**Background**

We supply frame builders and bicycle makers. Their road racing bicycles with two chainrings need a front derailleur that bolts to the tab brazed on the seat tube. We expect to sell 50,000 a year.

Our works forges, casts, presses, moulds, turns, mills, grinds, welds, bends wire and runs furnaces. Suppliers offer sintering, extrusion, composites, plating and standard hardware.

**Goals**

- Shift a chain up to 7.3 mm wide between a 52-tooth ring and one up to 14 teeth smaller.
- Move the cage at least 11 mm sideways. Each end of the travel adjusts by 4 mm with a screwdriver and keeps its setting on rough roads.
- Return by itself when the cable slackens, pushing with at least 40 N at the large-ring end and 15 N at the small-ring end.
- Weigh no more than 100 g.
- Clear the 52-tooth ring by 1 to 3 mm with the mounting bolt at the middle of the tab's slot.
- Let a closed chain in and out of the cage.
- Cost about 9 euros to make.

**Constraints**

- Tab: 2.6 mm thick, curved about an upright axis, radius 5 mm inside and 7.6 mm outside. Its upright slot is 6 mm wide, with its middle 146 mm from the crank axis. It takes an M5 bolt, tightened to 5 N·m with an 8 mm spanner. Seat tubes measure up to 34.9 mm.
- Cable: 1.2 mm, pulling from below. The lever takes up 18 mm and pulls up to 88 N. Its friction holds 40 N.
- The chain pushes back sideways with up to 60 N.
- The crank passes close by, so nothing may stand out beyond the cage on that side.
- Rain, grit and road salt, with only occasional oil.

# The design

**1. What the chain and the lever ask for**

The cage must push a chain that resists with 60 N, on top of its own return force. The lever gives 88 N over 18 mm and holds 40 N by friction. The return force therefore has a floor (40 N at the cage, large-ring end) and a ceiling (40 N in the cable). I take the chain's push as acting 25 mm behind the links, which also twists the mechanism.

**2. Keeping the cage upright**

A single swinging arm is the cheapest layout. With a 22 mm arm, though, 11 mm of travel tilts the cage by 30°, and the plates would scrape the chain.

I use a parallelogram with two equal links, 22 mm between centres, on pivots that run fore and aft. The links hang plumb at the small ring and swing 35°. Travel is 22 × sin 35° = 12.6 mm, and the cage rises 4 mm as it moves out. Links of 16 mm would need 43° for only 11 mm.

**3. Cable arm: between too much cable and too much force**

The arm grows out of the outer link's upper boss. Its clamp bolt is 24 mm from the pivot, and the cable lies 27.7 mm from it. The full stroke takes 27.7 × (sin 36° − sin 1°) = 15.8 mm of cable. An arm beyond about 31 mm would use up the lever's 18 mm. One under about 22 mm would need more than 40 N to hold.

The arm cranks rearward to pass behind the limit screws. The cable sits in a groove only 0.35 mm deep, so the washer presses on the cable and not on the arm.

**4. A spring that drops the chain but doesn't beat the lever**

A torsion spring sits round the inner link's lower pivot and works between link and cage. It has 2 mm stainless wire, about five turns and 14 mm outside diameter. It gives 13 N·mm a degree from 32° of preload.

- Small-ring end: 13 × 32 = 416 N·mm; over 22 mm, 19 N at the cage.
- Large-ring end: 13 × 67 = 871 N·mm; over 22 × cos 35° = 18 mm, 48 N.
- Cable holding force: 871 / 27.7 = 31 N.
- Worst cable pull in a shift up, at its start: (60 + 19) × 22 / 22.4 = 78 N. That leaves 10 N for friction.

Wire of 1.8 mm has 0.66 of the stiffness and would give only 32 N at the large ring. The coil winds tighter under load, from 10 to 9.8 mm inside, and still clears its 9 mm arbor.

**5. Stops that stay where they are set**

Two M3 screws stand in a lug on the body and meet flat pads on the inner link, 5.5 and 6 mm from its pivot. One turn moves the cage 2 mm at the small-ring end and 1.5 mm at the large-ring end. At full cable pull the high pad carries (88 × 27.7 − 871) / 6 = 261 N. A coil spring under each head loads the thread with about 9 N against vibration.

**6. A cage that is flared, yet comes off its tools**

The chain rubs the plates, so they are 1.2 mm S355 steel, case-hardened and chromed; aluminium would wear, and 1.52 mm sheet would bring the derailleur to 106 g. The inner plate is 22 mm deep against the outer plate's 16 mm, because it must reach a chain that lies on the smaller ring. The plates stand 13.1 mm apart for a 7.3 mm chain that runs askew. Three windows take about 3 g out of the outer plate.

One folded blank would have to be closed round its flared rims. Two pressings each leave their tool in one direction, and are copper-brazed over a 55 mm² lap under the bridge.

Reliefs beside the ears narrow the bridge to 5.5 mm. Alone, it would see 48 N × 21 mm / 1.32 mm³ = 760 MPa in bending, more than S355's 355 MPa before hardening. The inner plate's tongue doubles its thickness and brings that to 190 MPa. The outer plate's fold into the bridge stays a single sheet, 10.4 mm wide. It sees 48 N × 21 mm / 2.5 mm³ = 400 MPa, so it relies on the hardening. The push acts 25 mm further back and twists it too: 48 N × 25 mm / 4.6 mm³ = 260 MPa of shear, or 600 MPa combined, if the tail spacer takes no share. The hardened core's strength must be specified to suit.

**7. Holding on to a curved tab**

The body's face has the tab's 5 mm radius, and a concave washer fits the outside. With the bolt slack, height and angle can be set. At 5 N·m the M5 bolt clamps with 5 / (0.2 × 0.005) = 5 kN. Friction on both faces resists 5,000 × 0.15 × 12.6 mm = 9.5 N·m, against the chain's 60 N × 42 mm = 2.5 N·m. The body's inboard flank is milled back to clear the tab's foot and the seat tube.

The bolt's threaded hole lies 16 mm above the bridge. At 21.3 mm the outer plate's edge would be 105 mm from the crank axis, which is already the ring's pitch radius, and the cage would meet the teeth. The hole leaves a 2.5 mm wall above the inner stud's. Its thread is 11 mm deep, so that 2.3 mm of body stays behind the drill's end.

**8. Pivots in salt water**

Pins of 4.97 mm run in anodised 5.00 mm bores. The two studs are hardened 420 stainless, pressed into the body. A rivet joins outer link and cage; a shoulder bolt joins inner link and cage. Only the outer stud needs a clip: it holds the outer link, the ears hold the cage to that link, and the cage keeps the inner link on its stud. Pressed ears may stand 0.3 mm off their place, so each link has 0.35 mm of play a side between them.

**9. Letting the chain in**

The tail is closed by an M4 screw, a spacer and a lock nut. The outer plate steps inward there, so the screw head lies 1.7 mm inside the plate's outer face, away from the crank.

**Making 50,000 a year for 9 euros**

- Body and links: drop-forged 6061-T6, then milled, reamed and anodised. Milling them from bar would cut most of the metal to chips, and steel would cost mass. The shapes need draft, round edges and 1 mm of stock on working faces.
- Cage plates: blanked and pressed. Ear holes are drilled after brazing, before hardening.
- Studs: 420 stainless, cold formed, knurled, hardened and ground.
- Rivet, bolts and screws: cold-headed 304; the threads are rolled.
- Springs: 301 wire, coiled and stress relieved.
- Concave washer: sintered stainless. Flat washers and shim: stamped DC01, chromed. Spacer: cold-formed C10C, chromed.
- Bought: two M4 lock nuts in A4 stainless and one DIN 6799 clip.

**Assembly**

1. Press both studs home in the body.
2. Rivet the outer link between the bridge ears.
3. Put the return spring on the inner link, wind it up between the inner ears, and fit the pivot bolt and nut with anti-seize paste.
4. Slide both links onto the studs; add shim and clip.
5. Fit the limit springs and screws.
6. Close the tail with spacer, screw and nut, again with paste.
7. Fit the cable washer and bolt, then the mounting bolt with its washers.

**Check against the brief**

- Travel of 11 mm: met, 12.6 mm.
- Adjustment of 4 mm: met, at least 6 and 4.5 mm over three turns. Keeping the setting: to be tested.
- Return push of 40 and 15 N: to be tested. The spring gives 48 and 19 N, less the friction of the pivots, which the off-centre push of the chain raises.
- Cable: take-up met, 15.8 mm; holding met, 31 N. Shifting against the full chain push takes 78 N of the 88 N before friction: to be tested. If friction takes more than the 10 N left, the cable arm must grow, within its 31 mm limit.
- Mass of 100 g: 98 g as drawn. Sheet and forging tolerances could use up the other 2 g, so they must be added up and first samples weighed. The 1.2 mm cage plates save 8 g over 1.52 mm ones.
- Ring clearance at mid-slot: 1.1 to 2.9 mm as drawn, but not yet shown with tolerances. Only 0.1 mm is spare at each limit, so the height tolerance from bolt to cage edge must be worked out before release. With the cage at the small-ring end, the outer plate's edge is 35.6 mm under the bolt, so 110.4 mm from the crank axis. The ring's pitch radius is 105.2 mm, and teeth of standard form stand 2.3 to 4.1 mm above it.
- 7.3 mm chain: met in width, with 13.1 mm between the plates and 9 mm at the tail spacer. Rubbing on the outermost sprockets: to be tested.
- Rings 14 teeth apart: to be tested, once the chain's line from a 38-tooth ring to each sprocket has been laid out. The height that clears the large ring lifts the inner plate's lower edge from the smaller ring's chain and brings the tail spacer nearer to it.
- Closed chain in and out: met; with the spacer out, the tail leaves 9 mm for the 7.3 mm chain.
- Nothing beyond the cage on the crank side: met at both ends of travel. At the small-ring end the body's boss lies 3.1 mm inside the outer plate's face, and the cage only moves outward from there.
- Tab: met in shape. 5 N·m: not met with an A2-70 bolt. It sees 350 MPa of pull and, with about half the torque twisting its shank, some 460 MPa combined, past that steel's 450 MPa yield. The bolt must be of class 80, with 600 MPa. At 7 N·m the pull alone would be past the 450 MPa.
- 34.9 mm seat tube: to be tested on a frame.
- Chain push of 60 N: to be tested, for the cage's flex and strength, and with the spring's 48 N too, before the press tools are made. Plates of 1.2 mm bend about twice as far as 1.52 mm ones, and the outer plate's single fold carries the most stress. Brazing softens the steel, so the cage's strength depends on the hardening that follows.
- Salt and grit: to be tested. The pivots are unsealed and need oil.
- Cost of 9 euros: not costed; our works' times and the suppliers' prices must be totalled before release. Forgings, pressings, headed screws and the single clip serve it.

design.py (build123d, millimetres) builds the pieces and their assembly, and ends with product, the parts list, where each made piece names the folder of its shop programs. Its other words: bodies: what moves as one, the first standing still; joins: how the copies of a body hold; joints: a tree, each at 0 in the pose drawn; after: joints that move first; stops: copies that meet at the end of a range; loops: pins that close a linkage; springs: their two ends; order: each copy with the way it comes from, and how far; show: about six seconds of the product at work; stands: false if it is held, hung or bolted down; mounted: what a wall, door or bench holds; comes_out: pulls right out; part_of: the larger machine; yearly: how many are made in a year; spec: the ratings, loads, sizes and flows of such a product.

FILE: design.py
"""Braze-on front derailleur, resting on its low stop. +x is forward, +y inboard, z up."""
from functools import cache
from math import acos, atan2, cos, degrees, hypot, pi, radians, sin, tan

from build123d import *


# Linkage. Places are (y, z) from the face of the cage's outer plate and the top of its bridge; x is from the outer link's middle.
SHEET = 1.2  # stock strip
CAGE_W = 15.5  # over both plates
LINK = 22  # both links, centre to centre
SWING = 35  # from the low stop to the high one
PIVOT, JOURNAL = 5, 4.97  # reamed bores and the pins that run in them
END_PLAY, EAR_PLAY = 0.1, 0.35  # a side: at a milled face, and at a pressed ear, which may stand 0.3 off its place
INNER_REACH = 7  # from the inner plate to its pivot
RIVET_AT = (8.6, 5.5)  # y
BOLT_AT = (CAGE_W + INNER_REACH, -13.5)  # the inner link's pivot bolt
OUTER_STUD_AT = (RIVET_AT[0], RIVET_AT[1] + LINK)
INNER_STUD_AT = (BOLT_AT[0], BOLT_AT[1] + LINK)

# Cage. Curves are (x, z), from the tail over the top and round the nose.
# Folded in one piece, its flared rims would lock it on the press's punch: it is two pressings, brazed under the bridge
TAIL_AT, TAIL_R, TAIL_HOLE = (-79, -47), 5.6, 4.5
OUTER_EDGE = [(-81, -42.5), (-76.5, -38), (-68, -31.5), (-49, -19), (-30, -9.2), (-14, -3.8), (0, -3.2), (11, -3.5), (19.5, -6.2),
              (23.4, -12.4), (19.3, -18.2), (11, -19.6), (2, -19.4), (-19.5, -22.8), (-38.5, -28.6), (-57.5, -37.8), (-76, -48.3)]
INNER_EDGE = [(-81, -42.5), (-68, -32.5), (-49, -19.7), (-30, -9.4), (-14, -4.7), (-7, -4.5), (0, -4.5), (14, -4.3), (23.5, -7.3), (26.8, -15),
              (24, -22.7), (16, -26.6), (0, -26.1), (-24, -28.3), (-44.5, -34.3), (-65, -43.5), (-76, -51)]
# Each plate is flat inside its closed curve; the rim outside it flares away from the chain.
OUTER_FLAT = [(-95, -30), (-50, 5), (-15, 5), (2, -0.5), (12.5, -4.4), (18.3, -7.4), (20.7, -12), (17.3, -16.6), (10.5, -18.8), (1, -22.5),
              (-25, -38), (-60, -62), (-90, -60)]
INNER_FLAT = [(-86, -39), (-70, -33.5), (-48, -21.7), (-29, -12.3), (-15, -5.3), (0, -1), (14, -4.5), (22, -8.5), (24.8, -15), (22.4, -21.4),
              (15.5, -24.4), (0, -23.8), (-24.5, -26), (-45.5, -32.1), (-65, -42.3), (-74, -52), (-82, -57), (-90, -49)]
FLARE = [(0, 0, 0), (0.6, 0.3, 38), (1.3, 0.95, 43), (2.2, 1.6, 30), (3.3, 2.2, 30), (5, 3.7, 45)]  # run, rise and slope
# Each window is its two round ends (x, z, radius).
WINDOWS = [((-42.7, -22.7, 2.6), (-32.6, -18.1, 3.3)), ((-22.2, -14.7, 4.3), (-12, -12.6, 4.5)), ((10.4, -11.3, 4.3), (14, -11.6, 4))]
WINDOW_ROUND = 0.7  # the windows' edges, as tumbled and polished
JOGGLE, JOGGLE_FROM, JOGGLE_R = 3.5, 6.6, 2  # the outer plate steps in round its tail eye
CUP_R, CUP_DEPTH = 3.9, 0.6  # the tail screw's recess
FOLD_R, RELIEF, NECK_R = 1.25, 1.6, 1.5  # S355 folds over its own thickness
FOLD = FOLD_R + SHEET
EAR_GAP = 8
NECK = EAR_GAP + 2 * SHEET
NECK_DROP = 0.95  # the neck's fillets end this far below its fold
OUTER_EAR_R, INNER_EAR_R = 4.75, 4.2
EAR_ROOT = 5.6  # the outer ears are waisted, so that their reliefs keep off the bridge's fold
LAP = (FOLD, RIVET_AT[0] + EAR_ROOT / 2)  # y of the lap: the inner plate's tongue backs the bridge past the reliefs, up to the fold
PILOT_AT, PILOT_D = (0, RIVET_AT[0]), 2  # the brazing jig pins both plates here and at the tail
REAR_EAR_X = -13.5  # the rear inner ear's front face
EAR_FOLDS = (REAR_EAR_X - FOLD, EAR_GAP / 2 - FOLD_R)
EAR_WINDOWS = ((-6.9, -14, 6.4), (15.3, -14.6, 7.6))  # the inner ears are cut out of these; narrower at the root, where they end in the reliefs
PIN_TAIL = 4  # rivet and pivot bolt step down to this in the front ears
EAR_HOLES = (5.1, 4.1)  # rear and front, with room for hardening and chrome

# Forgings: all are drawn along x.
DRAFT, BARREL_DRAFT, STOCK, SPOT_D = 3, 1.5, 1, 12.5
FACE_X = 6  # the body's pivot faces
WEB_X, WEB_T, WEB_R = 9.7, 5.4, 4.2
BOSS_R, BOSS_END = 5.5, 15.8
BLOCK_R, BLOCK_TOP, BLOCK_BACK = 5.3, 34.5, 6.4
SEAT_R, SEAT_X, MOUNT_Z = 5, 22.2, 16  # the seat fits a frame's standard braze-on tab, R5; the bolt's height sets the cage over the ring
FLANK, FLANK_BACK = 4.7, 6.5  # the inboard flank is milled to clear the tab's foot and a 34.9 mm seat tube
MOUNT_THREAD = 11
KNURL, STUD_DEPTH, STUD_LEAD = PIVOT + 0.1, 8, 1  # the studs' straight knurl; they are pressed home on the floors of their holes
LUG_W, LUG_Z, LUG_END, SPRING_SEAT = 18, (18.5, 25), 0, (5, 24.3)  # seat: diameter and z
LIMIT_X, LIMIT_SPREAD = 3.3, (5.5, -6)  # y from the inner stud to the low and the high screw
TOP_R, TOP_L, TOP_RIM = 5, 2 * (FACE_X - END_PLAY), 1.5
FOOT_R, FOOT_L, FOOT_RIM = OUTER_EAR_R, EAR_GAP - 2 * EAR_PLAY, 2.4  # the rim's radius clears the ears' folds
SHANK_W, SHANK_T, BLEND = 7, 4.6, 1
ARM, ARM_RISE, ARM_W = 24, 39, (7.8, 9.4)
EYE_R, EYE_FACE, EYE_X, EYE_END = 5, -8, -5.6, -2.4  # x of the washer's face, the middle and the front
CABLE_R, CABLE_SINK, CABLE_OFF = 0.8, 0.35, 3.9  # the groove is so shallow that a 1.1 or 1.2 mm shift cable keeps the washer off the eye
LOBE_AT, LOBE_R = 2, 4.2  # the eye swells inboard to back the groove
INNER_X, INNER_T, INNER_R, INNER_BACK = 1.5, 4, 4.5, -2.9  # inner link
HUB_R, PAD_Z, WING_L, WING_R = 3.8, 2, 6.7, (2.8, 1.4)  # its stop wings: the flat pad's height and length, radii at root and tip

# Small parts. Washers are (outside, bore, thickness).
SHIM, CABLE_WASHER, MOUNT_WASHER = (10, 5.1, 0.46), (10, 5.3, 1.52), (12.4, 5.3, 1.21)
CLIP = (9, 4, 0.7)  # DIN 6799 4
SPACER = (7, 4.2, CAGE_W - 2 * SHEET - JOGGLE - CUP_DEPTH)
SADDLE, SADDLE_HORN, SADDLE_R, SADDLE_X = (12, 5.5, 2.8), 2.4, 7.6, 28.2  # the concave washer fits the outside of the standard tab, R7.6
STUD_END, GROOVE_X, GROOVE_W = -8.7, -7.2, CLIP[2] + 0.05
HEX, HEX_H, FLANGE = 8, 3, (11.5, 2)
MOUNT_L, CABLE_L, TAIL_L, LIMIT_L, PIVOT_THREAD = 16, 7.5, 18, 25, 8
NUT = (4, 7, 3.2, 5)  # at pivot and tail: thread, flats, hexagon's height and whole height
TAIL_HEAD, TAIL_BALL, TAIL_SLOT, TAIL_SLOT_ANGLE = (7.2, 2.4), 4.5, (1, 1.3), 46
LIMIT_HEAD, LIMIT_EDGE, LIMIT_SLOT = (5.2, 2.6), 0.3, (0.8, 1.1)
LIMIT_TIP = 5  # radius of the domed tip
RIVET_HEAD, RIVET_SET = (7.2, 1), (6.4, 0.9)
COIL_WIRE, COIL_D, COIL_FREE = 0.6, 4.6, 15  # limit springs
WIRE, WIND_R, TURNS, PITCH, PRELOAD = 2, 6, 5, 2.1, 32
FOOT_TIP = (WIRE / 2 - INNER_REACH, -9.5)  # its short leg bears on the inner plate
HOOK_AT, HOOK_R, HOOK_L = ((SHANK_W + WIRE) / 2, 12), 3, 2.5  # its long leg hooks behind the inner link

EYE_AT = (ARM * cos(radians(ARM_RISE)), ARM * sin(radians(ARM_RISE)))
LIMIT_YS = [INNER_STUD_AT[0] + y for y in LIMIT_SPREAD]
LIMIT_Z = INNER_STUD_AT[1] + PAD_Z - (LIMIT_X - INNER_X) * tan(radians(DRAFT)) + LIMIT_L
SPRING_X = REAR_EAR_X + END_PLAY + WIRE / 2
ARBOR_END = REAR_EAR_X + EAR_PLAY
COIL_L = LIMIT_Z - SPRING_SEAT[1]
RIVET_L = SHEET + EAR_GAP
PIVOT_L = SHEET + EAR_GAP / 2 - REAR_EAR_X
LOW = (Align.CENTER, Align.CENTER, Align.MIN)


def hull(*circles):
    """The convex outline round circles (u, v, radius), listed anticlockwise."""
    corners = []
    for (u, v, r), (p, q, s) in zip(circles, circles[1:] + circles[:1]):
        way = atan2(q - v, p - u) - acos((r - s) / hypot(p - u, q - v))
        corners += [(u + r * cos(way), v + r * sin(way)), (p + s * cos(way), q + s * sin(way))]
    with BuildSketch() as outline:
        Polygon(*corners, align=None)
        for u, v, r in set(circles):
            with Locations((u, v)):
                Circle(r)
    return outline.sketch


def disc(at, r):
    return Face(Wire.make_circle(r, Plane((*at, 0))))


def rod(at, d, x0, x1):
    """A cylinder along x through (y, z)."""
    return Solid.make_cylinder(d / 2, x1 - x0, Plane((x0, *at), z_dir=(1, 0, 0)))


def forged(outline, parting, back, front, draft=DRAFT):
    """An outline (y, z) on the parting, drafted both ways; back and front are (x, edge radius)."""
    with BuildPart() as lump:
        for x, _ in (back, front):
            with BuildSketch(Plane.YZ.offset(parting)):
                add(outline)
            extrude(amount=abs(x - parting), dir=(x - parting, 0, 0), taper=draft)
        for end, (_, radius) in ((0, back), (-1, front)):
            fillet(lump.faces().sort_by(Axis.X)[end].edges(), radius)
    return lump.part


@cache
def body_forging():
    y, z = INNER_STUD_AT
    with BuildSketch() as lug:
        with Locations((sum(LIMIT_YS) / 2, sum(LUG_Z) / 2)):
            RectangleRounded(LUG_W, LUG_Z[1] - LUG_Z[0], 2)
    with BuildPart() as body:
        web = hull((*OUTER_STUD_AT, WEB_R), (y, z + BLEND, WEB_R), (y, OUTER_STUD_AT[1], WEB_R))
        add(forged(web, WEB_X, (WEB_X - WEB_T / 2, 2.2), (WEB_X + WEB_T / 2, 2.5)))
        add(forged(disc(OUTER_STUD_AT, BOSS_R), WEB_X, (FACE_X - STOCK, 0.8), (BOSS_END, 2.4)))
        fillet(body.edges(Select.NEW), BLEND)
        add(forged(hull((y, z, BLOCK_R), (y, BLOCK_TOP - BLOCK_R, BLOCK_R)), WEB_X, (BLOCK_BACK, 1.2), (SEAT_X + STOCK, 4)))
        fillet(body.edges(Select.NEW), BLEND)
        add(forged(lug.sketch, WEB_X, (LUG_END, 1.2), (WEB_X + 2, 1.5)))
        fillet(body.edges(Select.NEW), 0.7)
        add(forged(disc(INNER_STUD_AT, INNER_R), WEB_X, (FACE_X - STOCK, 1), (WEB_X + 2, 1)))
    return body.part


def make_body():
    y = INNER_STUD_AT[0]
    with BuildPart() as body:
        add(body_forging())
        for at in (OUTER_STUD_AT, INNER_STUD_AT):
            add([rod(at, SPOT_D, -FACE_X, FACE_X), rod(at, PIVOT, FACE_X, FACE_X + STUD_DEPTH)], mode=Mode.SUBTRACT)
        with BuildSketch():
            with Locations((SEAT_X - SEAT_R, y)):
                Rectangle(2 * SEAT_R, 3 * SEAT_R, align=(Align.MIN, Align.CENTER))
                Circle(SEAT_R, mode=Mode.SUBTRACT)
            with Locations((FLANK_BACK, y + FLANK)):
                Rectangle(SEAT_X, LUG_W, align=Align.MIN)
        extrude(amount=BLOCK_TOP, mode=Mode.SUBTRACT)
        with Locations(Plane((SEAT_X, y, MOUNT_Z), z_dir=(1, 0, 0))):
            CounterBoreHole(4.2 / 2, 5 / 2, MOUNT_THREAD, MOUNT_THREAD + 2.5)  # M5
        with Locations(*[(LIMIT_X, limit_y, LUG_Z[1]) for limit_y in LIMIT_YS]):
            CounterBoreHole(3 / 2, SPRING_SEAT[0] / 2, LUG_Z[1] - SPRING_SEAT[1], LUG_Z[1] - LUG_Z[0])  # M3
    return body.part


def barrel(z, r, length, rim):
    return forged(disc((0, z), r), 0, (-length / 2 - STOCK, rim), (length / 2 + STOCK, rim), BARREL_DRAFT)


def link_shank(x, thickness):
    return forged(hull((0, -1, SHANK_W / 2), (0, -LINK, SHANK_W / 2)), x, (x - thickness / 2, 1.8), (x + thickness / 2, 1.8))


def arm_x(u):
    """The middle of the cable arm, u from the stud: it cranks rearward between boss and eye."""
    return EYE_X * sin(pi / 2 * min(max((u - TOP_R + 1) / (ARM - TOP_R - EYE_R + 2), 0), 1))


ARM_PLANE = Plane((0, 0, 0), x_dir=(1, 0, 0), z_dir=(0, *EYE_AT))
ARM_STATIONS = range(3, ARM, 2)


@cache
def outer_link_forging():
    eye = hull((*EYE_AT, EYE_R), (EYE_AT[0] + LOBE_AT * cos(radians(SWING / 2)), EYE_AT[1] + LOBE_AT * sin(radians(SWING / 2)), LOBE_R))
    with BuildPart() as link:
        for u in ARM_STATIONS:
            with BuildSketch(ARM_PLANE.offset(u)):
                with Locations((arm_x(u), 0)):
                    Ellipse(SHANK_T / 2, (ARM_W[0] + (ARM_W[1] - ARM_W[0]) * (u / ARM) ** 2) / 2)
        loft()
        add(barrel(0, TOP_R, TOP_L, TOP_RIM))
        fillet(link.edges(Select.NEW), BLEND)
        add([barrel(-LINK, FOOT_R, FOOT_L, FOOT_RIM), forged(eye, EYE_X, (EYE_FACE - STOCK, 1.3), (EYE_END, 3))])
        add(link_shank(0, SHANK_T))
        fillet(link.edges(Select.NEW), BLEND)
    return link.part


# The cable lies inboard of the bolt, plumb at half stroke.
CABLE_PLANE = Plane(Pos(EYE_FACE + CABLE_SINK - CABLE_R, *EYE_AT) * Rot(X=SWING / 2) * Pos(0, CABLE_OFF, 0))


def make_outer_link():
    with BuildPart() as link:
        add(outer_link_forging())
        for at, length in (((0, 0), TOP_L), ((0, -LINK), FOOT_L)):
            add([rod(at, SPOT_D, length / 2, length), rod(at, SPOT_D, -length, -length / 2), rod(at, PIVOT, -length, length)], mode=Mode.SUBTRACT)
        add([rod(EYE_AT, SPOT_D, 2 * EYE_FACE, EYE_FACE), rod(EYE_AT, 5, EYE_FACE, 0)], mode=Mode.SUBTRACT)  # M5
        with Locations(CABLE_PLANE):
            Cylinder(CABLE_R, 2 * EYE_R, mode=Mode.SUBTRACT)
    return link.part


# The circles (y, z, radius) at the root and tip of each stop wing: low, then high.
WINGS = [[(*tuple(Vector(side * u, PAD_Z - r).rotate(Axis.Z, turn))[:2], r) for u, r in zip((0, WING_L), WING_R)] for side, turn in ((1, 0), (-1, SWING))]


@cache
def inner_link_forging():
    """Each wing's flat pad meets its limit screw squarely at its end of the stroke."""
    with BuildSketch() as hub:
        Circle(HUB_R)
        add([hull(*wing) for wing in WINGS])
        fillet([corner for corner in hub.vertices() if abs(hypot(corner.X, corner.Y) - HUB_R) < 1e-3], BLEND)
    with BuildPart() as link:
        add(forged(hub.sketch, INNER_X, (INNER_BACK, 1), (TOP_L / 2 + STOCK, 1)))
        add(forged(disc((0, -LINK), INNER_R), INNER_X, (ARBOR_END - STOCK, 1.2), (FOOT_L / 2 + STOCK, 1.2), BARREL_DRAFT))
        add(link_shank(INNER_X, INNER_T))
    return link.part


def make_inner_link():
    with BuildPart() as link:
        add(inner_link_forging())
        split(bisect_by=Plane.YZ.offset(TOP_L / 2), keep=Keep.BOTTOM)
        split(bisect_by=Plane.YZ.offset(ARBOR_END))
        add(rod((0, -LINK), SPOT_D, FOOT_L / 2, FOOT_L), mode=Mode.SUBTRACT)
        add([rod((0, z), PIVOT, REAR_EAR_X, FACE_X) for z in (0, -LINK)], mode=Mode.SUBTRACT)
    return link.part


def neck_sides(top):
    """What is cut away (x, z) either side of a neck whose fold starts at top."""
    with BuildSketch() as sides:
        with Locations(*[(side * (NECK / 2 + NECK_R), top - NECK_DROP + FOLD + NECK_R) for side in (-1, 1)]):
            SlotCenterToCenter(2 * FOLD, 2 * NECK_R, rotation=90)
    return sides.sketch


def plate_outline(edge, top):
    """A cage plate (x, z), with a neck that rises to its fold at top."""
    with BuildSketch() as plate:
        with Locations((0, top)):
            Rectangle(NECK + 2 * NECK_R, 2 * NECK_R, align=(Align.CENTER, Align.MAX))
        with BuildLine():
            Spline(*edge[::-1])
            Polyline(edge[0], TAIL_AT, edge[-1])
        make_face()
        add(neck_sides(top), mode=Mode.SUBTRACT)
        with Locations(TAIL_AT):
            Circle(TAIL_R)
            Circle(TAIL_HOLE / 2, mode=Mode.SUBTRACT)
    return plate.sketch


@cache
def outer_outline():
    with BuildSketch() as plate:
        add(plate_outline(OUTER_EDGE, -FOLD))
        add([hull(*ends) for ends in WINDOWS], mode=Mode.SUBTRACT)
    return plate.sketch


@cache
def inner_outline():
    z, half = BOLT_AT[1], INNER_EAR_R + RELIEF / 2
    with BuildSketch() as plate:
        add(plate_outline(INNER_EDGE, -FOLD - SHEET))
        for x, window in zip(EAR_FOLDS, EAR_WINDOWS):
            add(hull((x, z + half, RELIEF / 2), (x, z - half, RELIEF / 2), window), mode=Mode.SUBTRACT)
            with Locations((x, z)):
                Rectangle(RELIEF, 2 * half, align=(Align.MAX, Align.CENTER))
                with GridLocations(0, 2 * half, 1, 2):
                    Circle(RELIEF / 2, mode=Mode.SUBTRACT)
    return plate.sketch


def ear(r, root, reach, hole):
    """An ear folded up from a sheet that lies under z = 0 and ends at x = 0."""
    with BuildPart() as part:
        with BuildSketch(Plane.YZ.offset(FOLD_R)):
            with Locations((0, reach)):
                Rectangle(root, reach, align=(Align.CENTER, Align.MAX))
                Circle(r)
                Circle(hole / 2, mode=Mode.SUBTRACT)
            split(bisect_by=Plane.XZ.offset(-FOLD_R), keep=Keep.BOTTOM)
        extrude(amount=SHEET)
        with BuildSketch(Plane.XY.offset(FOLD_R)):
            with Locations((FOLD_R + SHEET / 2, 0)):
                Rectangle(SHEET, root)
        revolve(axis=Axis((0, 0, FOLD_R), (0, 1, 0)), revolution_arc=90)
    return part.part


def pan(flat, y, way, grown):
    """The form that flares a plate: its floor at y, its rim rising toward way. Grown by the sheet, it is the plate's other face."""
    count = 120
    curve = Edge.make_spline([Vector(x, y, z) for x, z in flat], periodic=True)
    spots = [(curve @ (k / count), (curve % (k / count)).cross(Vector(0, 1, 0))) for k in range(count)]
    rings = [[p + out * (run + grown * sin(radians(slope))) + Vector(0, way * (rise - grown * cos(radians(slope))), 0) for p, out in spots]
             for run, rise, slope in FLARE]
    return Solid.make_loft([Wire([Edge.make_spline(ring, periodic=True, parameters=list(range(count + 1)))]) for ring in rings])


@cache
def inner_form(grown):
    return pan(INNER_FLAT, CAGE_W, 1, grown)


@cache
def outer_form(grown):
    lean, floor = grown * tan(pi / 8), JOGGLE + CUP_DEPTH
    steps = [(0, floor), (CUP_R, floor), (CUP_R + CUP_DEPTH, JOGGLE), (JOGGLE_FROM, JOGGLE), (JOGGLE_FROM + JOGGLE, 0), (JOGGLE_FROM + 2 * JOGGLE, 0)]
    with BuildPart() as form:
        with BuildSketch(Plane((TAIL_AT[0], 0, TAIL_AT[1]))) as tail:
            Polygon((0, -1), (steps[-1][0], -1), *[(r + lean * bool(r), y + grown) for r, y in steps[::-1]], align=None)
            for (r, y), radius in ((steps[3], JOGGLE_R + grown), (steps[4], JOGGLE_R + SHEET - grown)):
                fillet(tail.vertices().sort_by_distance((r + lean, y + grown))[0], radius)
        revolve(axis=Axis((TAIL_AT[0], 0, TAIL_AT[1]), (0, 1, 0)))
        add(pan(OUTER_FLAT, 0, -1, grown))
    return form.part


def shelf(y, z, reach):
    """The neck, folded over from the plate whose outer face is at y; its top lies at z and ends at y = reach."""
    way = 1 if reach > y else -1
    with BuildPart() as part:
        with BuildSketch(Plane.XZ.offset(-y - way * FOLD)):
            with Locations((0, z - SHEET / 2)):
                Rectangle(NECK + 2 * NECK_R, SHEET)
        section = part.pending_faces[0]
        extrude(amount=abs(reach - y) - FOLD, dir=(0, way, 0))
        revolve(section, Axis((0, y + way * FOLD, z - FOLD), (way, 0, 0)), 90)
        with BuildSketch(Plane.XZ):
            add(neck_sides(z - FOLD))
        extrude(amount=2 * CAGE_W, both=True, mode=Mode.SUBTRACT)
        with Locations((*PILOT_AT, z)):
            Hole(PILOT_D / 2)
    return part.part

def make_outer_plate():
    """With the bridge and the outer link's ears."""
    with BuildPart() as plate:
        with BuildSketch(Plane.XZ):
            add(outer_outline())
        extrude(amount=CAGE_W, both=True)
        add(outer_form(SHEET), mode=Mode.INTERSECT)
        add(outer_form(0), mode=Mode.SUBTRACT)
        face = plate.faces().filter_by(Plane.XZ).sort_by(Axis.Y)[0]
        fillet([edge for window in face.inner_wires() for edge in window.edges()], WINDOW_ROUND)
        add(shelf(0, 0, LAP[1]))
        for turn, hole in zip((180, 0), EAR_HOLES):
            fold = Pos(0, RIVET_AT[0]) * Rot(Z=turn) * Pos(EAR_FOLDS[1], 0)
            with BuildSketch(fold):
                Rectangle(NECK, EAR_ROOT, align=(Align.MIN, Align.CENTER))
                with GridLocations(0, EAR_ROOT + RELIEF, 1, 2):
                    SlotOverall(NECK, RELIEF, align=(Align.MIN, Align.CENTER))
            extrude(amount=-FOLD, mode=Mode.SUBTRACT)
            add(fold * ear(OUTER_EAR_R, EAR_ROOT, RIVET_AT[1], hole))
    return plate.part

def make_inner_plate():
    """With the tongue and the inner link's ears."""
    with BuildPart() as plate:
        with BuildSketch(Plane.XZ.offset(-CAGE_W)):
            add(inner_outline())
        extrude(amount=CAGE_W, both=True)
        add(inner_form(SHEET), mode=Mode.INTERSECT)
        add(inner_form(0), mode=Mode.SUBTRACT)
        add(shelf(CAGE_W, -SHEET, LAP[0]))
        for x, hole in zip(EAR_FOLDS, EAR_HOLES):
            add(Pos(x, CAGE_W, BOLT_AT[1]) * Rot(X=-90) * ear(INNER_EAR_R, 2 * INNER_EAR_R, INNER_REACH, hole))
    return plate.part


def turned(profile):
    """A profile (r, z) spun about z."""
    with BuildPart() as part:
        with BuildSketch(Plane.XZ):
            Polygon(*profile, align=None)
        revolve(axis=Axis.Z)
    return part.part


def shank(d, length):
    """The profile of a shank below z = 0, from its chamfered tip up."""
    return [(0, -length), (d * 0.4, -length), (d / 2, d / 10 - length), (d / 2, 0)]


def hex_crown(z):
    """The profile of a hexagon head that starts at z, over its corners."""
    corner = HEX / 2 / cos(pi / 6)
    return [(corner, z), (corner, z + HEX_H - 0.4), (HEX / 2 - 0.1, z + HEX_H), (0, z + HEX_H)]


def hex_bolt(profile, z=0):
    with BuildPart() as bolt:
        add(turned(profile + hex_crown(z)))
        with BuildSketch(Plane.XY.offset(z)):
            Circle(HEX)
            RegularPolygon(HEX / 2, 6, major_radius=False, mode=Mode.SUBTRACT)
        extrude(amount=HEX_H, mode=Mode.SUBTRACT)
    return bolt.part


FLANGE_PROFILE = [(FLANGE[0] / 2, 0), (FLANGE[0] / 2, 0.6), (4.7, FLANGE[1])]


def make_mounting_bolt():
    return hex_bolt(shank(5, MOUNT_L) + FLANGE_PROFILE, FLANGE[1])


def make_cable_bolt():
    return hex_bolt(shank(5, CABLE_L))


def make_pivot_bolt():
    """The nut draws the front ear against the shoulder, so that the link stays free."""
    return hex_bolt([(r, z - PIVOT_L) for r, z in shank(PIN_TAIL, PIVOT_THREAD)] + [(JOURNAL / 2, -PIVOT_L), (JOURNAL / 2, 0)])


def slotted_screw(head, stem, slot):
    size = head.bounding_box().size
    with BuildPart() as screw:
        add([head, stem])
        with Locations((0, 0, size.Z - slot[1])):
            Box(2 * size.X, *slot, align=LOW, mode=Mode.SUBTRACT)
    return screw.part


def make_tail_screw():
    with BuildPart() as head:
        Cylinder(TAIL_HEAD[0] / 2, TAIL_HEAD[1] + 1, align=LOW)
        with Locations((0, 0, TAIL_HEAD[1] - TAIL_BALL)):
            Sphere(TAIL_BALL, mode=Mode.INTERSECT)
    return slotted_screw(head.part, turned(shank(4, TAIL_L) + [(0, 0)]), TAIL_SLOT)


def make_limit_screw():
    with BuildPart() as head:
        Cylinder(LIMIT_HEAD[0] / 2, LIMIT_HEAD[1], align=LOW)
        fillet(head.edges().sort_by(Axis.Z)[-1], LIMIT_EDGE)
    with BuildPart() as stem:
        with BuildSketch(Plane.XZ):
            with BuildLine():
                tip = CenterArc((0, LIMIT_TIP - LIMIT_L), LIMIT_TIP, -90, 90 - degrees(acos(3 / 2 / LIMIT_TIP)))
                Polyline(tip @ 1, (3 / 2, 0), (0, 0), tip @ 0)
            make_face()
        revolve(axis=Axis.Z)
    return slotted_screw(head.part, stem.part, LIMIT_SLOT)


def rivet_profile(end, extra=0):
    """From the tail up; end is the diameter and height of what stands beyond the front ear."""
    (d, h), z, tail = RIVET_HEAD, -RIVET_L - SHEET, PIN_TAIL / 2
    tip = [(0, z - end[1]), (end[0] / 2 - 0.4, z - end[1]), (end[0] / 2, z - end[1] + 0.4), (end[0] / 2, z)]
    journal = [(tail, z), (tail, -RIVET_L), (JOURNAL / 2 + extra, -RIVET_L), (JOURNAL / 2 + extra, 0)]
    return list(dict.fromkeys(tip + journal + [(d / 2, 0), (d / 2, h / 2), (d / 2 - 1, h), (0, h)]))


def make_rivet():
    """The shoulder keeps the ears from pinching the link."""
    return turned(rivet_profile(RIVET_SET))


def stud(end):
    """z is 0 at the body's face; the knurled end below it is pressed home."""
    top = FACE_X - end
    knurl = [(0, -STUD_DEPTH), ((KNURL - STUD_LEAD) / 2, -STUD_DEPTH), (KNURL / 2, STUD_LEAD - STUD_DEPTH), (KNURL / 2, 0)]
    return turned(knurl + [(JOURNAL / 2, 0), (JOURNAL / 2, top - 0.4), (JOURNAL / 2 - 0.4, top), (0, top)])


def make_inner_stud():
    return stud(INNER_BACK)


def make_outer_stud():
    with BuildPart() as part:
        add(stud(STUD_END))
        with BuildSketch(Plane.XY.offset(FACE_X - GROOVE_X)):
            Circle(PIVOT)
            Circle(CLIP[1] / 2, mode=Mode.SUBTRACT)
        extrude(amount=-GROOVE_W, mode=Mode.SUBTRACT)
    return part.part


def ring(outside, bore, height):
    with BuildPart() as part:
        Cylinder(outside / 2, height, align=LOW)
        Hole(bore / 2)
    return part.part


def make_shim():
    return ring(*SHIM)


def make_cable_washer():
    return ring(*CABLE_WASHER)


def make_mounting_washer():
    return ring(*MOUNT_WASHER)


def make_spacer():
    return ring(*SPACER)


def make_limit_spring():
    return ring(COIL_D, COIL_D - 2 * COIL_WIRE, COIL_L)


def make_concave_washer():
    d, bore, t = SADDLE
    with BuildPart() as washer:
        add(ring(d, bore, t + SADDLE_HORN))
        with Locations((0, 0, t + SADDLE_R)):
            Cylinder(SADDLE_R, d, rotation=(90, 0, 0), mode=Mode.SUBTRACT)
    return washer.part


def spring_leg(tip, side):
    """The angle at which a leg that ends at tip (y, z) leaves the coil, and its length."""
    reach = hypot(*tip)
    return degrees(atan2(tip[1], tip[0]) + side * acos(WIND_R / reach)) % 360, (reach**2 - WIND_R**2) ** 0.5


(WIND_FROM, FOOT_LEG), (WIND_TO, HOOK_LEG) = spring_leg(FOOT_TIP, -1), spring_leg(HOOK_AT, 1)
WIND = 360 * TURNS + WIND_FROM - WIND_TO
HOOK_X = SPRING_X + PITCH * WIND / 360


def make_return_spring():
    """Wound so that shifting up tightens it."""
    axis = Plane((SPRING_X, 0, 0), x_dir=(0, cos(radians(WIND_FROM)), sin(radians(WIND_FROM))), z_dir=(1, 0, 0))
    coil, halves = axis * Edge.make_helix(PITCH, HOOK_X - SPRING_X, WIND_R, lefthand=True), 2 * TURNS
    sections = [Face(Wire.make_circle(WIRE / 2, Plane(coil @ (k / halves), z_dir=coil % (k / halves)))) for k in range(halves + 1)]
    leg = (Vector(HOOK_X, *HOOK_AT) - coil @ 1).normalized()
    knee = sections[-1].translate(leg * (HOOK_LEG - HOOK_R))
    hook = Axis(knee.center() + Vector(HOOK_R, 0, 0), leg.cross(Vector(1, 0, 0)))
    with BuildPart() as spring:
        extrude(sections[0], FOOT_LEG, Vector(SPRING_X, *FOOT_TIP) - coil @ 0)
        for k in range(halves):
            sweep(sections[k], coil.trim(k / halves, (k + 1) / halves), is_frenet=True)
        extrude(sections[-1], HOOK_LEG - HOOK_R, leg)
        revolve(knee, hook, 90)
        extrude(knee.rotate(hook, 90), HOOK_L, (1, 0, 0))
    return spring.part


def lock_nut(d, flats, hexagon, height):
    """ISO 10511, with a nylon ring in its collar."""
    r = flats / 2
    with BuildPart() as nut:
        with BuildSketch():
            RegularPolygon(r, 6, major_radius=False)
        extrude(amount=height)
        add(turned([(d / 2, 0), (r, 0), (1.2 * r, r / 6), (1.2 * r, hexagon - r / 6), (r, hexagon), (0.95 * r, hexagon), (0.8 * r, height), (d / 2, height)]),
            mode=Mode.INTERSECT)
    return nut.part


def make_pivot_nut():
    return lock_nut(*NUT)


def make_tail_nut():
    return lock_nut(*NUT)


def make_clip():
    with BuildPart() as clip:
        add(ring(*CLIP))
        with BuildSketch():
            Polygon((0, -1.67), (1.5, -1.67), (5, -2.6), (5, 2.6), (1.5, 1.67), (0, 1.67), align=None)
        extrude(amount=CLIP[2], mode=Mode.SUBTRACT)
    return clip.part


RISE = TAIL_R - TAIL_AT[1]
UP = Pos(0, 0, RISE)
CABLE_BOLT_AT = (OUTER_STUD_AT[0] + EYE_AT[0], OUTER_STUD_AT[1] + EYE_AT[1])
MOUNT_AT = (INNER_STUD_AT[0], MOUNT_Z)


def point(x, at):
    return [x, at[0], at[1] + RISE]


def facing(way, x, at, turn=0):
    """The place of a piece whose z points forward (1) or rearward (-1)."""
    return Pos(*point(x, at)) * Rot(Y=90 * way) * Rot(Z=turn)


def on_tail(way, y, turn=0):
    """The place of a piece whose z points inboard (1) or outboard (-1)."""
    return UP * Pos(TAIL_AT[0], y, TAIL_AT[1]) * Rot(X=-90 * way) * Rot(Z=turn)


if __name__ == "__main__":
    limit_screw, limit_spring = make_limit_screw(), make_limit_spring()
    assembly = Compound(children=[
        UP * make_body(),  # Body-1
        facing(-1, FACE_X, OUTER_STUD_AT) * make_outer_stud(),  # Outer stud-1
        facing(-1, FACE_X, INNER_STUD_AT) * make_inner_stud(),  # Inner stud-1
        UP * Pos(0, *OUTER_STUD_AT) * make_outer_link(),  # Outer link-1
        UP * Pos(0, *INNER_STUD_AT) * make_inner_link(),  # Inner link-1
        facing(-1, -TOP_L / 2 - END_PLAY / 2, OUTER_STUD_AT) * make_shim(),  # Shim-1
        facing(1, GROOVE_X + (GROOVE_W - CLIP[2]) / 2, OUTER_STUD_AT, 90) * make_clip(),  # E-clip-1
        UP * make_outer_plate(),  # Outer plate-1
        UP * make_inner_plate(),  # Inner plate-1
        facing(-1, -NECK / 2, RIVET_AT) * make_rivet(),  # Rivet-1
        facing(-1, REAR_EAR_X - SHEET, BOLT_AT) * make_pivot_bolt(),  # Pivot bolt-1
        facing(1, NECK / 2, BOLT_AT) * make_pivot_nut(),  # Pivot nut-1
        UP * Pos(0, *BOLT_AT) * make_return_spring(),  # Return spring-1
        on_tail(1, JOGGLE + CUP_DEPTH + SHEET) * make_spacer(),  # Spacer-1
        on_tail(-1, JOGGLE + CUP_DEPTH, -TAIL_SLOT_ANGLE) * make_tail_screw(),  # Tail screw-1
        on_tail(1, CAGE_W) * make_tail_nut(),  # Tail nut-1
        *[UP * Pos(LIMIT_X, y, SPRING_SEAT[1]) * limit_spring for y in LIMIT_YS],  # Limit spring
        *[UP * Pos(LIMIT_X, y, LIMIT_Z) * limit_screw for y in LIMIT_YS],  # Limit screw
        facing(-1, EYE_FACE, CABLE_BOLT_AT) * make_cable_washer(),  # Cable washer-1
        facing(-1, EYE_FACE - CABLE_WASHER[2], CABLE_BOLT_AT, 15) * make_cable_bolt(),  # Cable bolt-1
        facing(-1, SADDLE_X, MOUNT_AT) * make_concave_washer(),  # Concave washer-1
        facing(1, SADDLE_X, MOUNT_AT) * make_mounting_washer(),  # Mounting washer-1
        facing(1, SADDLE_X + MOUNT_WASHER[2], MOUNT_AT, 25) * make_mounting_bolt(),  # Mounting bolt-1
    ])

FRONT, REAR, ABOVE, INBOARD, OUTBOARD = [1, 0, 0], [-1, 0, 0], [0, 0, 1], [0, 1, 0], [0, -1, 0]


def made(name, material, finish, **more):
    return {name: {"folder": name.lower().replace(" ", "_"), "material": material, "finish": finish, **more}}


def thread(male, d, pitch, start, end):
    return {"male": male, "d": d, "pitch": pitch, "from": start, "to": end}


def screw(name, d, pitch, tip, length):
    return made(name, "stainless steel 304", "stainless steel", threads=[thread(True, d, pitch, [0, 0, -tip], [0, 0, length - tip])])


def put(copy, way, travel):
    return {"put": [copy], "from": way, "travel": travel}


def limit_joint(end, n):
    return {"name": f"{end} limit", "type": "screw", "on": "body", "moves": f"{end} screw", "at": point(LIMIT_X, (LIMIT_YS[n - 1], LIMIT_Z)),
            "axis": [0, 0, -1], "pitch": 0.5, "range": [-360, 1080], "holds_by": [f"Limit spring-{n}", f"Limit screw-{n}"]}


def limit_coil(end, n):
    y = LIMIT_YS[n - 1]
    return {"copy": f"Limit spring-{n}", "from": ["body", point(LIMIT_X, (y, SPRING_SEAT[1]))], "to": [f"{end} screw", point(LIMIT_X, (y, LIMIT_Z))]}


product = {
    "name": "Braze-on front derailleur",
    "yearly": 50000,
    "pieces": {
        **made("Body", "aluminium 6061-T6", "aluminium", threads=[
            thread(False, 5, 0.8, [SEAT_X, *MOUNT_AT], [SEAT_X - MOUNT_THREAD, *MOUNT_AT]),
            *[thread(False, 3, 0.5, [LIMIT_X, y, SPRING_SEAT[1]], [LIMIT_X, y, LUG_Z[0]]) for y in LIMIT_YS]]),
        **made("Outer link", "aluminium 6061-T6", "aluminium", threads=[thread(False, 5, 0.8, [EYE_FACE, *EYE_AT], [EYE_END, *EYE_AT])]),
        **made("Inner link", "aluminium 6061-T6", "aluminium"),
        **made("Outer plate", "structural steel S355", "chrome"),
        **made("Inner plate", "structural steel S355", "chrome"),
        **made("Outer stud", "stainless steel 420", "stainless steel"),
        **made("Inner stud", "stainless steel 420", "stainless steel"),
        **made("Rivet", "stainless steel 304", "stainless steel", set=True),
        **screw("Pivot bolt", PIN_TAIL, 0.7, PIVOT_L + PIVOT_THREAD, PIVOT_THREAD - 1.1),
        **screw("Mounting bolt", 5, 0.8, MOUNT_L, MOUNT_L - 1.2),
        **screw("Cable bolt", 5, 0.8, CABLE_L, CABLE_L - 1.2),
        **screw("Tail screw", 4, 0.7, TAIL_L, TAIL_L - 1.1),
        **screw("Limit screw", 3, 0.5, LIMIT_L, LIMIT_L - 1),
        **made("Return spring", "stainless spring steel 301", "stainless steel"),
        **made("Limit spring", "stainless spring steel 301", "stainless steel"),
        **made("Spacer", "cold-heading steel C10C", "chrome"),
        **made("Shim", "steel DC01", "chrome"),
        **made("Cable washer", "steel DC01", "chrome"),
        **made("Mounting washer", "steel DC01", "chrome"),
        **made("Concave washer", "sintered stainless steel", "stainless steel"),
        # Both lock nuts are A4 stainless, for road spray on the chromed cage; they go on with anti-seize paste.
        "Pivot nut": {"bought": "ISO10511 M4", "material": "stainless steel 316", "finish": "stainless steel"},
        "Tail nut": {"bought": "ISO10511 M4", "material": "stainless steel 316", "finish": "stainless steel"},
        "E-clip": {"bought": "DIN6799 4", "material": "stainless steel", "finish": "stainless steel"},
    },
    "bodies": {
        "body": ["Body-1"],
        "outer link": ["Outer link-1", "Cable washer-1"],
        "inner link": ["Inner link-1"],
        "cage": ["Outer plate-1", "Inner plate-1", "Rivet-1", "Pivot bolt-1", "Pivot nut-1", "Spacer-1", "Tail screw-1", "Tail nut-1"],
        "cable bolt": ["Cable bolt-1"],
        "mounting bolt": ["Mounting bolt-1", "Mounting washer-1"],
        "concave washer": ["Concave washer-1"],
        "low screw": ["Limit screw-1"],
        "high screw": ["Limit screw-2"],
    },
    "joins": [
        ["Outer stud-1", "Body-1", "press"], ["Inner stud-1", "Body-1", "press"],  # the knurls are drawn plain, at their crests
        ["E-clip-1", "Outer stud-1", "snap"],
        ["Rivet-1", "Outer plate-1", "stake"],  # the tail swells to fill its hole, but is drawn at its own size
        ["Outer plate-1", "Inner plate-1", "braze"],  # with copper, in the furnace: it fills the whole lap
    ],
    "joints": [
        {"name": "shift", "type": "hinge", "on": "body", "moves": "outer link", "at": point(0, OUTER_STUD_AT), "axis": REAR, "range": [0, SWING]},
        {"name": "cage", "type": "hinge", "on": "outer link", "moves": "cage", "at": point(0, RIVET_AT), "axis": FRONT},
        {"name": "follow", "type": "hinge", "on": "body", "moves": "inner link", "at": point(0, INNER_STUD_AT), "axis": REAR},
        # The low screw can also be turned in with the cage at rest, and then pushes it outward
        {**limit_joint("low", 1), "after": {"shift": SWING}},
        limit_joint("high", 2),
        # The cable bolt is drawn home over the empty groove. Two turns out let the bicycle's cable under the washer.
        {"name": "cable clamp", "type": "screw", "on": "outer link", "moves": "cable bolt", "at": point(EYE_FACE, CABLE_BOLT_AT), "axis": FRONT,
         "pitch": 0.8, "range": [-8 * 360, 0], "comes_out": True},
        # The mounting bolt is drawn slack. It comes out to pass through the frame's tab, and tightens on the thinnest tab at the end of its range.
        {"name": "mount", "type": "screw", "on": "body", "moves": "mounting bolt", "at": point(SEAT_X, MOUNT_AT), "axis": REAR,
         "pitch": 0.8, "range": [-12 * 360, 270], "comes_out": True},
        # On the bicycle the tab's curve keeps this washer from turning; the tab belongs to the frame and isn't drawn
        {"name": "washer", "type": "hinge", "on": "mounting bolt", "moves": "concave washer", "at": point(SADDLE_X, MOUNT_AT), "axis": FRONT},
    ],
    "loops": [{"between": ["inner link", "cage"], "at": point(0, BOLT_AT), "axis": FRONT}],
    "stops": [{"joint": "shift", "at": 0, "between": ["Inner link-1", "Limit screw-1"]},
              {"joint": "shift", "at": SWING, "between": ["Inner link-1", "Limit screw-2"]}],
    "springs": [{"copy": "Return spring-1", "from": ["cage", point(SPRING_X, (BOLT_AT[0] + FOOT_TIP[0], BOLT_AT[1] + FOOT_TIP[1]))],
                 "to": ["inner link", point(HOOK_X + HOOK_R + HOOK_L, (BOLT_AT[0] + HOOK_AT[0], BOLT_AT[1] + HOOK_AT[1]))]},
                limit_coil("low", 1), limit_coil("high", 2)],
    "order": [
        {"put": ["Body-1"]},
        put("Outer stud-1", REAR, 20), put("Inner stud-1", REAR, 20),
        # The cage is brazed here, then drilled, hardened and chromed as one, before any link goes in.
        {"group": "cage", "steps": [{"put": ["Outer plate-1"]}, put("Inner plate-1", INBOARD, 15)]},
        # The return spring is drawn as fitted; it is wound up by its preload as the inner link goes between its ears
        {"group": "sprung link", "steps": [{"put": ["Inner link-1"]}, put("Return spring-1", REAR, 25)]},
        {"group": "linkage", "steps": [
            {"put": ["@cage"]}, put("Outer link-1", ABOVE, 15), put("Rivet-1", REAR, 18),
            put("@sprung link", INBOARD, 20), put("Pivot bolt-1", REAR, 30), put("Pivot nut-1", FRONT, 10)]},
        put("@linkage", REAR, 40),
        put("Shim-1", REAR, 6), put("E-clip-1", OUTBOARD, 10),
        {"put": ["Limit spring-1", "Limit spring-2"], "from": ABOVE, "travel": 25},
        {"put": ["Limit screw-1", "Limit screw-2"], "from": ABOVE, "travel": 40},
        put("Spacer-1", REAR, 14), put("Tail screw-1", OUTBOARD, 22), put("Tail nut-1", INBOARD, 8),
        put("Cable washer-1", REAR, 6), put("Cable bolt-1", REAR, 12),
        {"group": "mount", "steps": [{"put": ["Mounting bolt-1"]}, put("Mounting washer-1", REAR, 18), put("Concave washer-1", REAR, 18)]},
        put("@mount", FRONT, 18),
    ],
    "show": [{"move": {"shift": SWING}, "seconds": 1.5}, {"move": {"shift": SWING - 6}, "seconds": 0.7}, {"move": {"shift": 0}, "seconds": 0.8},
             {"move": {"shift": SWING}, "seconds": 1.5}, {"move": {"shift": 0}, "seconds": 1.5}],
    "stands": False,
    "mounted": ["Body-1"],
    "part_of": "bicycle",
    "spec": {"size": [119, None, 100], "grams": 98,
             # The hand works a lever on the bicycle, whose cable pulls the arm and whose friction holds it; neither is drawn
             "work": [{"drive": "shift", "by": "hand", "out": "follow", "travel": SWING}],
             # The cable's pull, the chain's push on the inner plate in a shift up, and the spring's push through the outer plate in a shift down.
             "loads": [{"on": "Cable bolt-1", "newtons": 88, "way": [0, 0, -1]},
                       {"on": "Inner plate-1", "newtons": 60, "way": INBOARD, "at": point(-25, (CAGE_W - SHEET, -22))},
                       {"on": "Outer plate-1", "newtons": 49, "way": OUTBOARD, "at": point(-25, (SHEET, -22))}]},
}
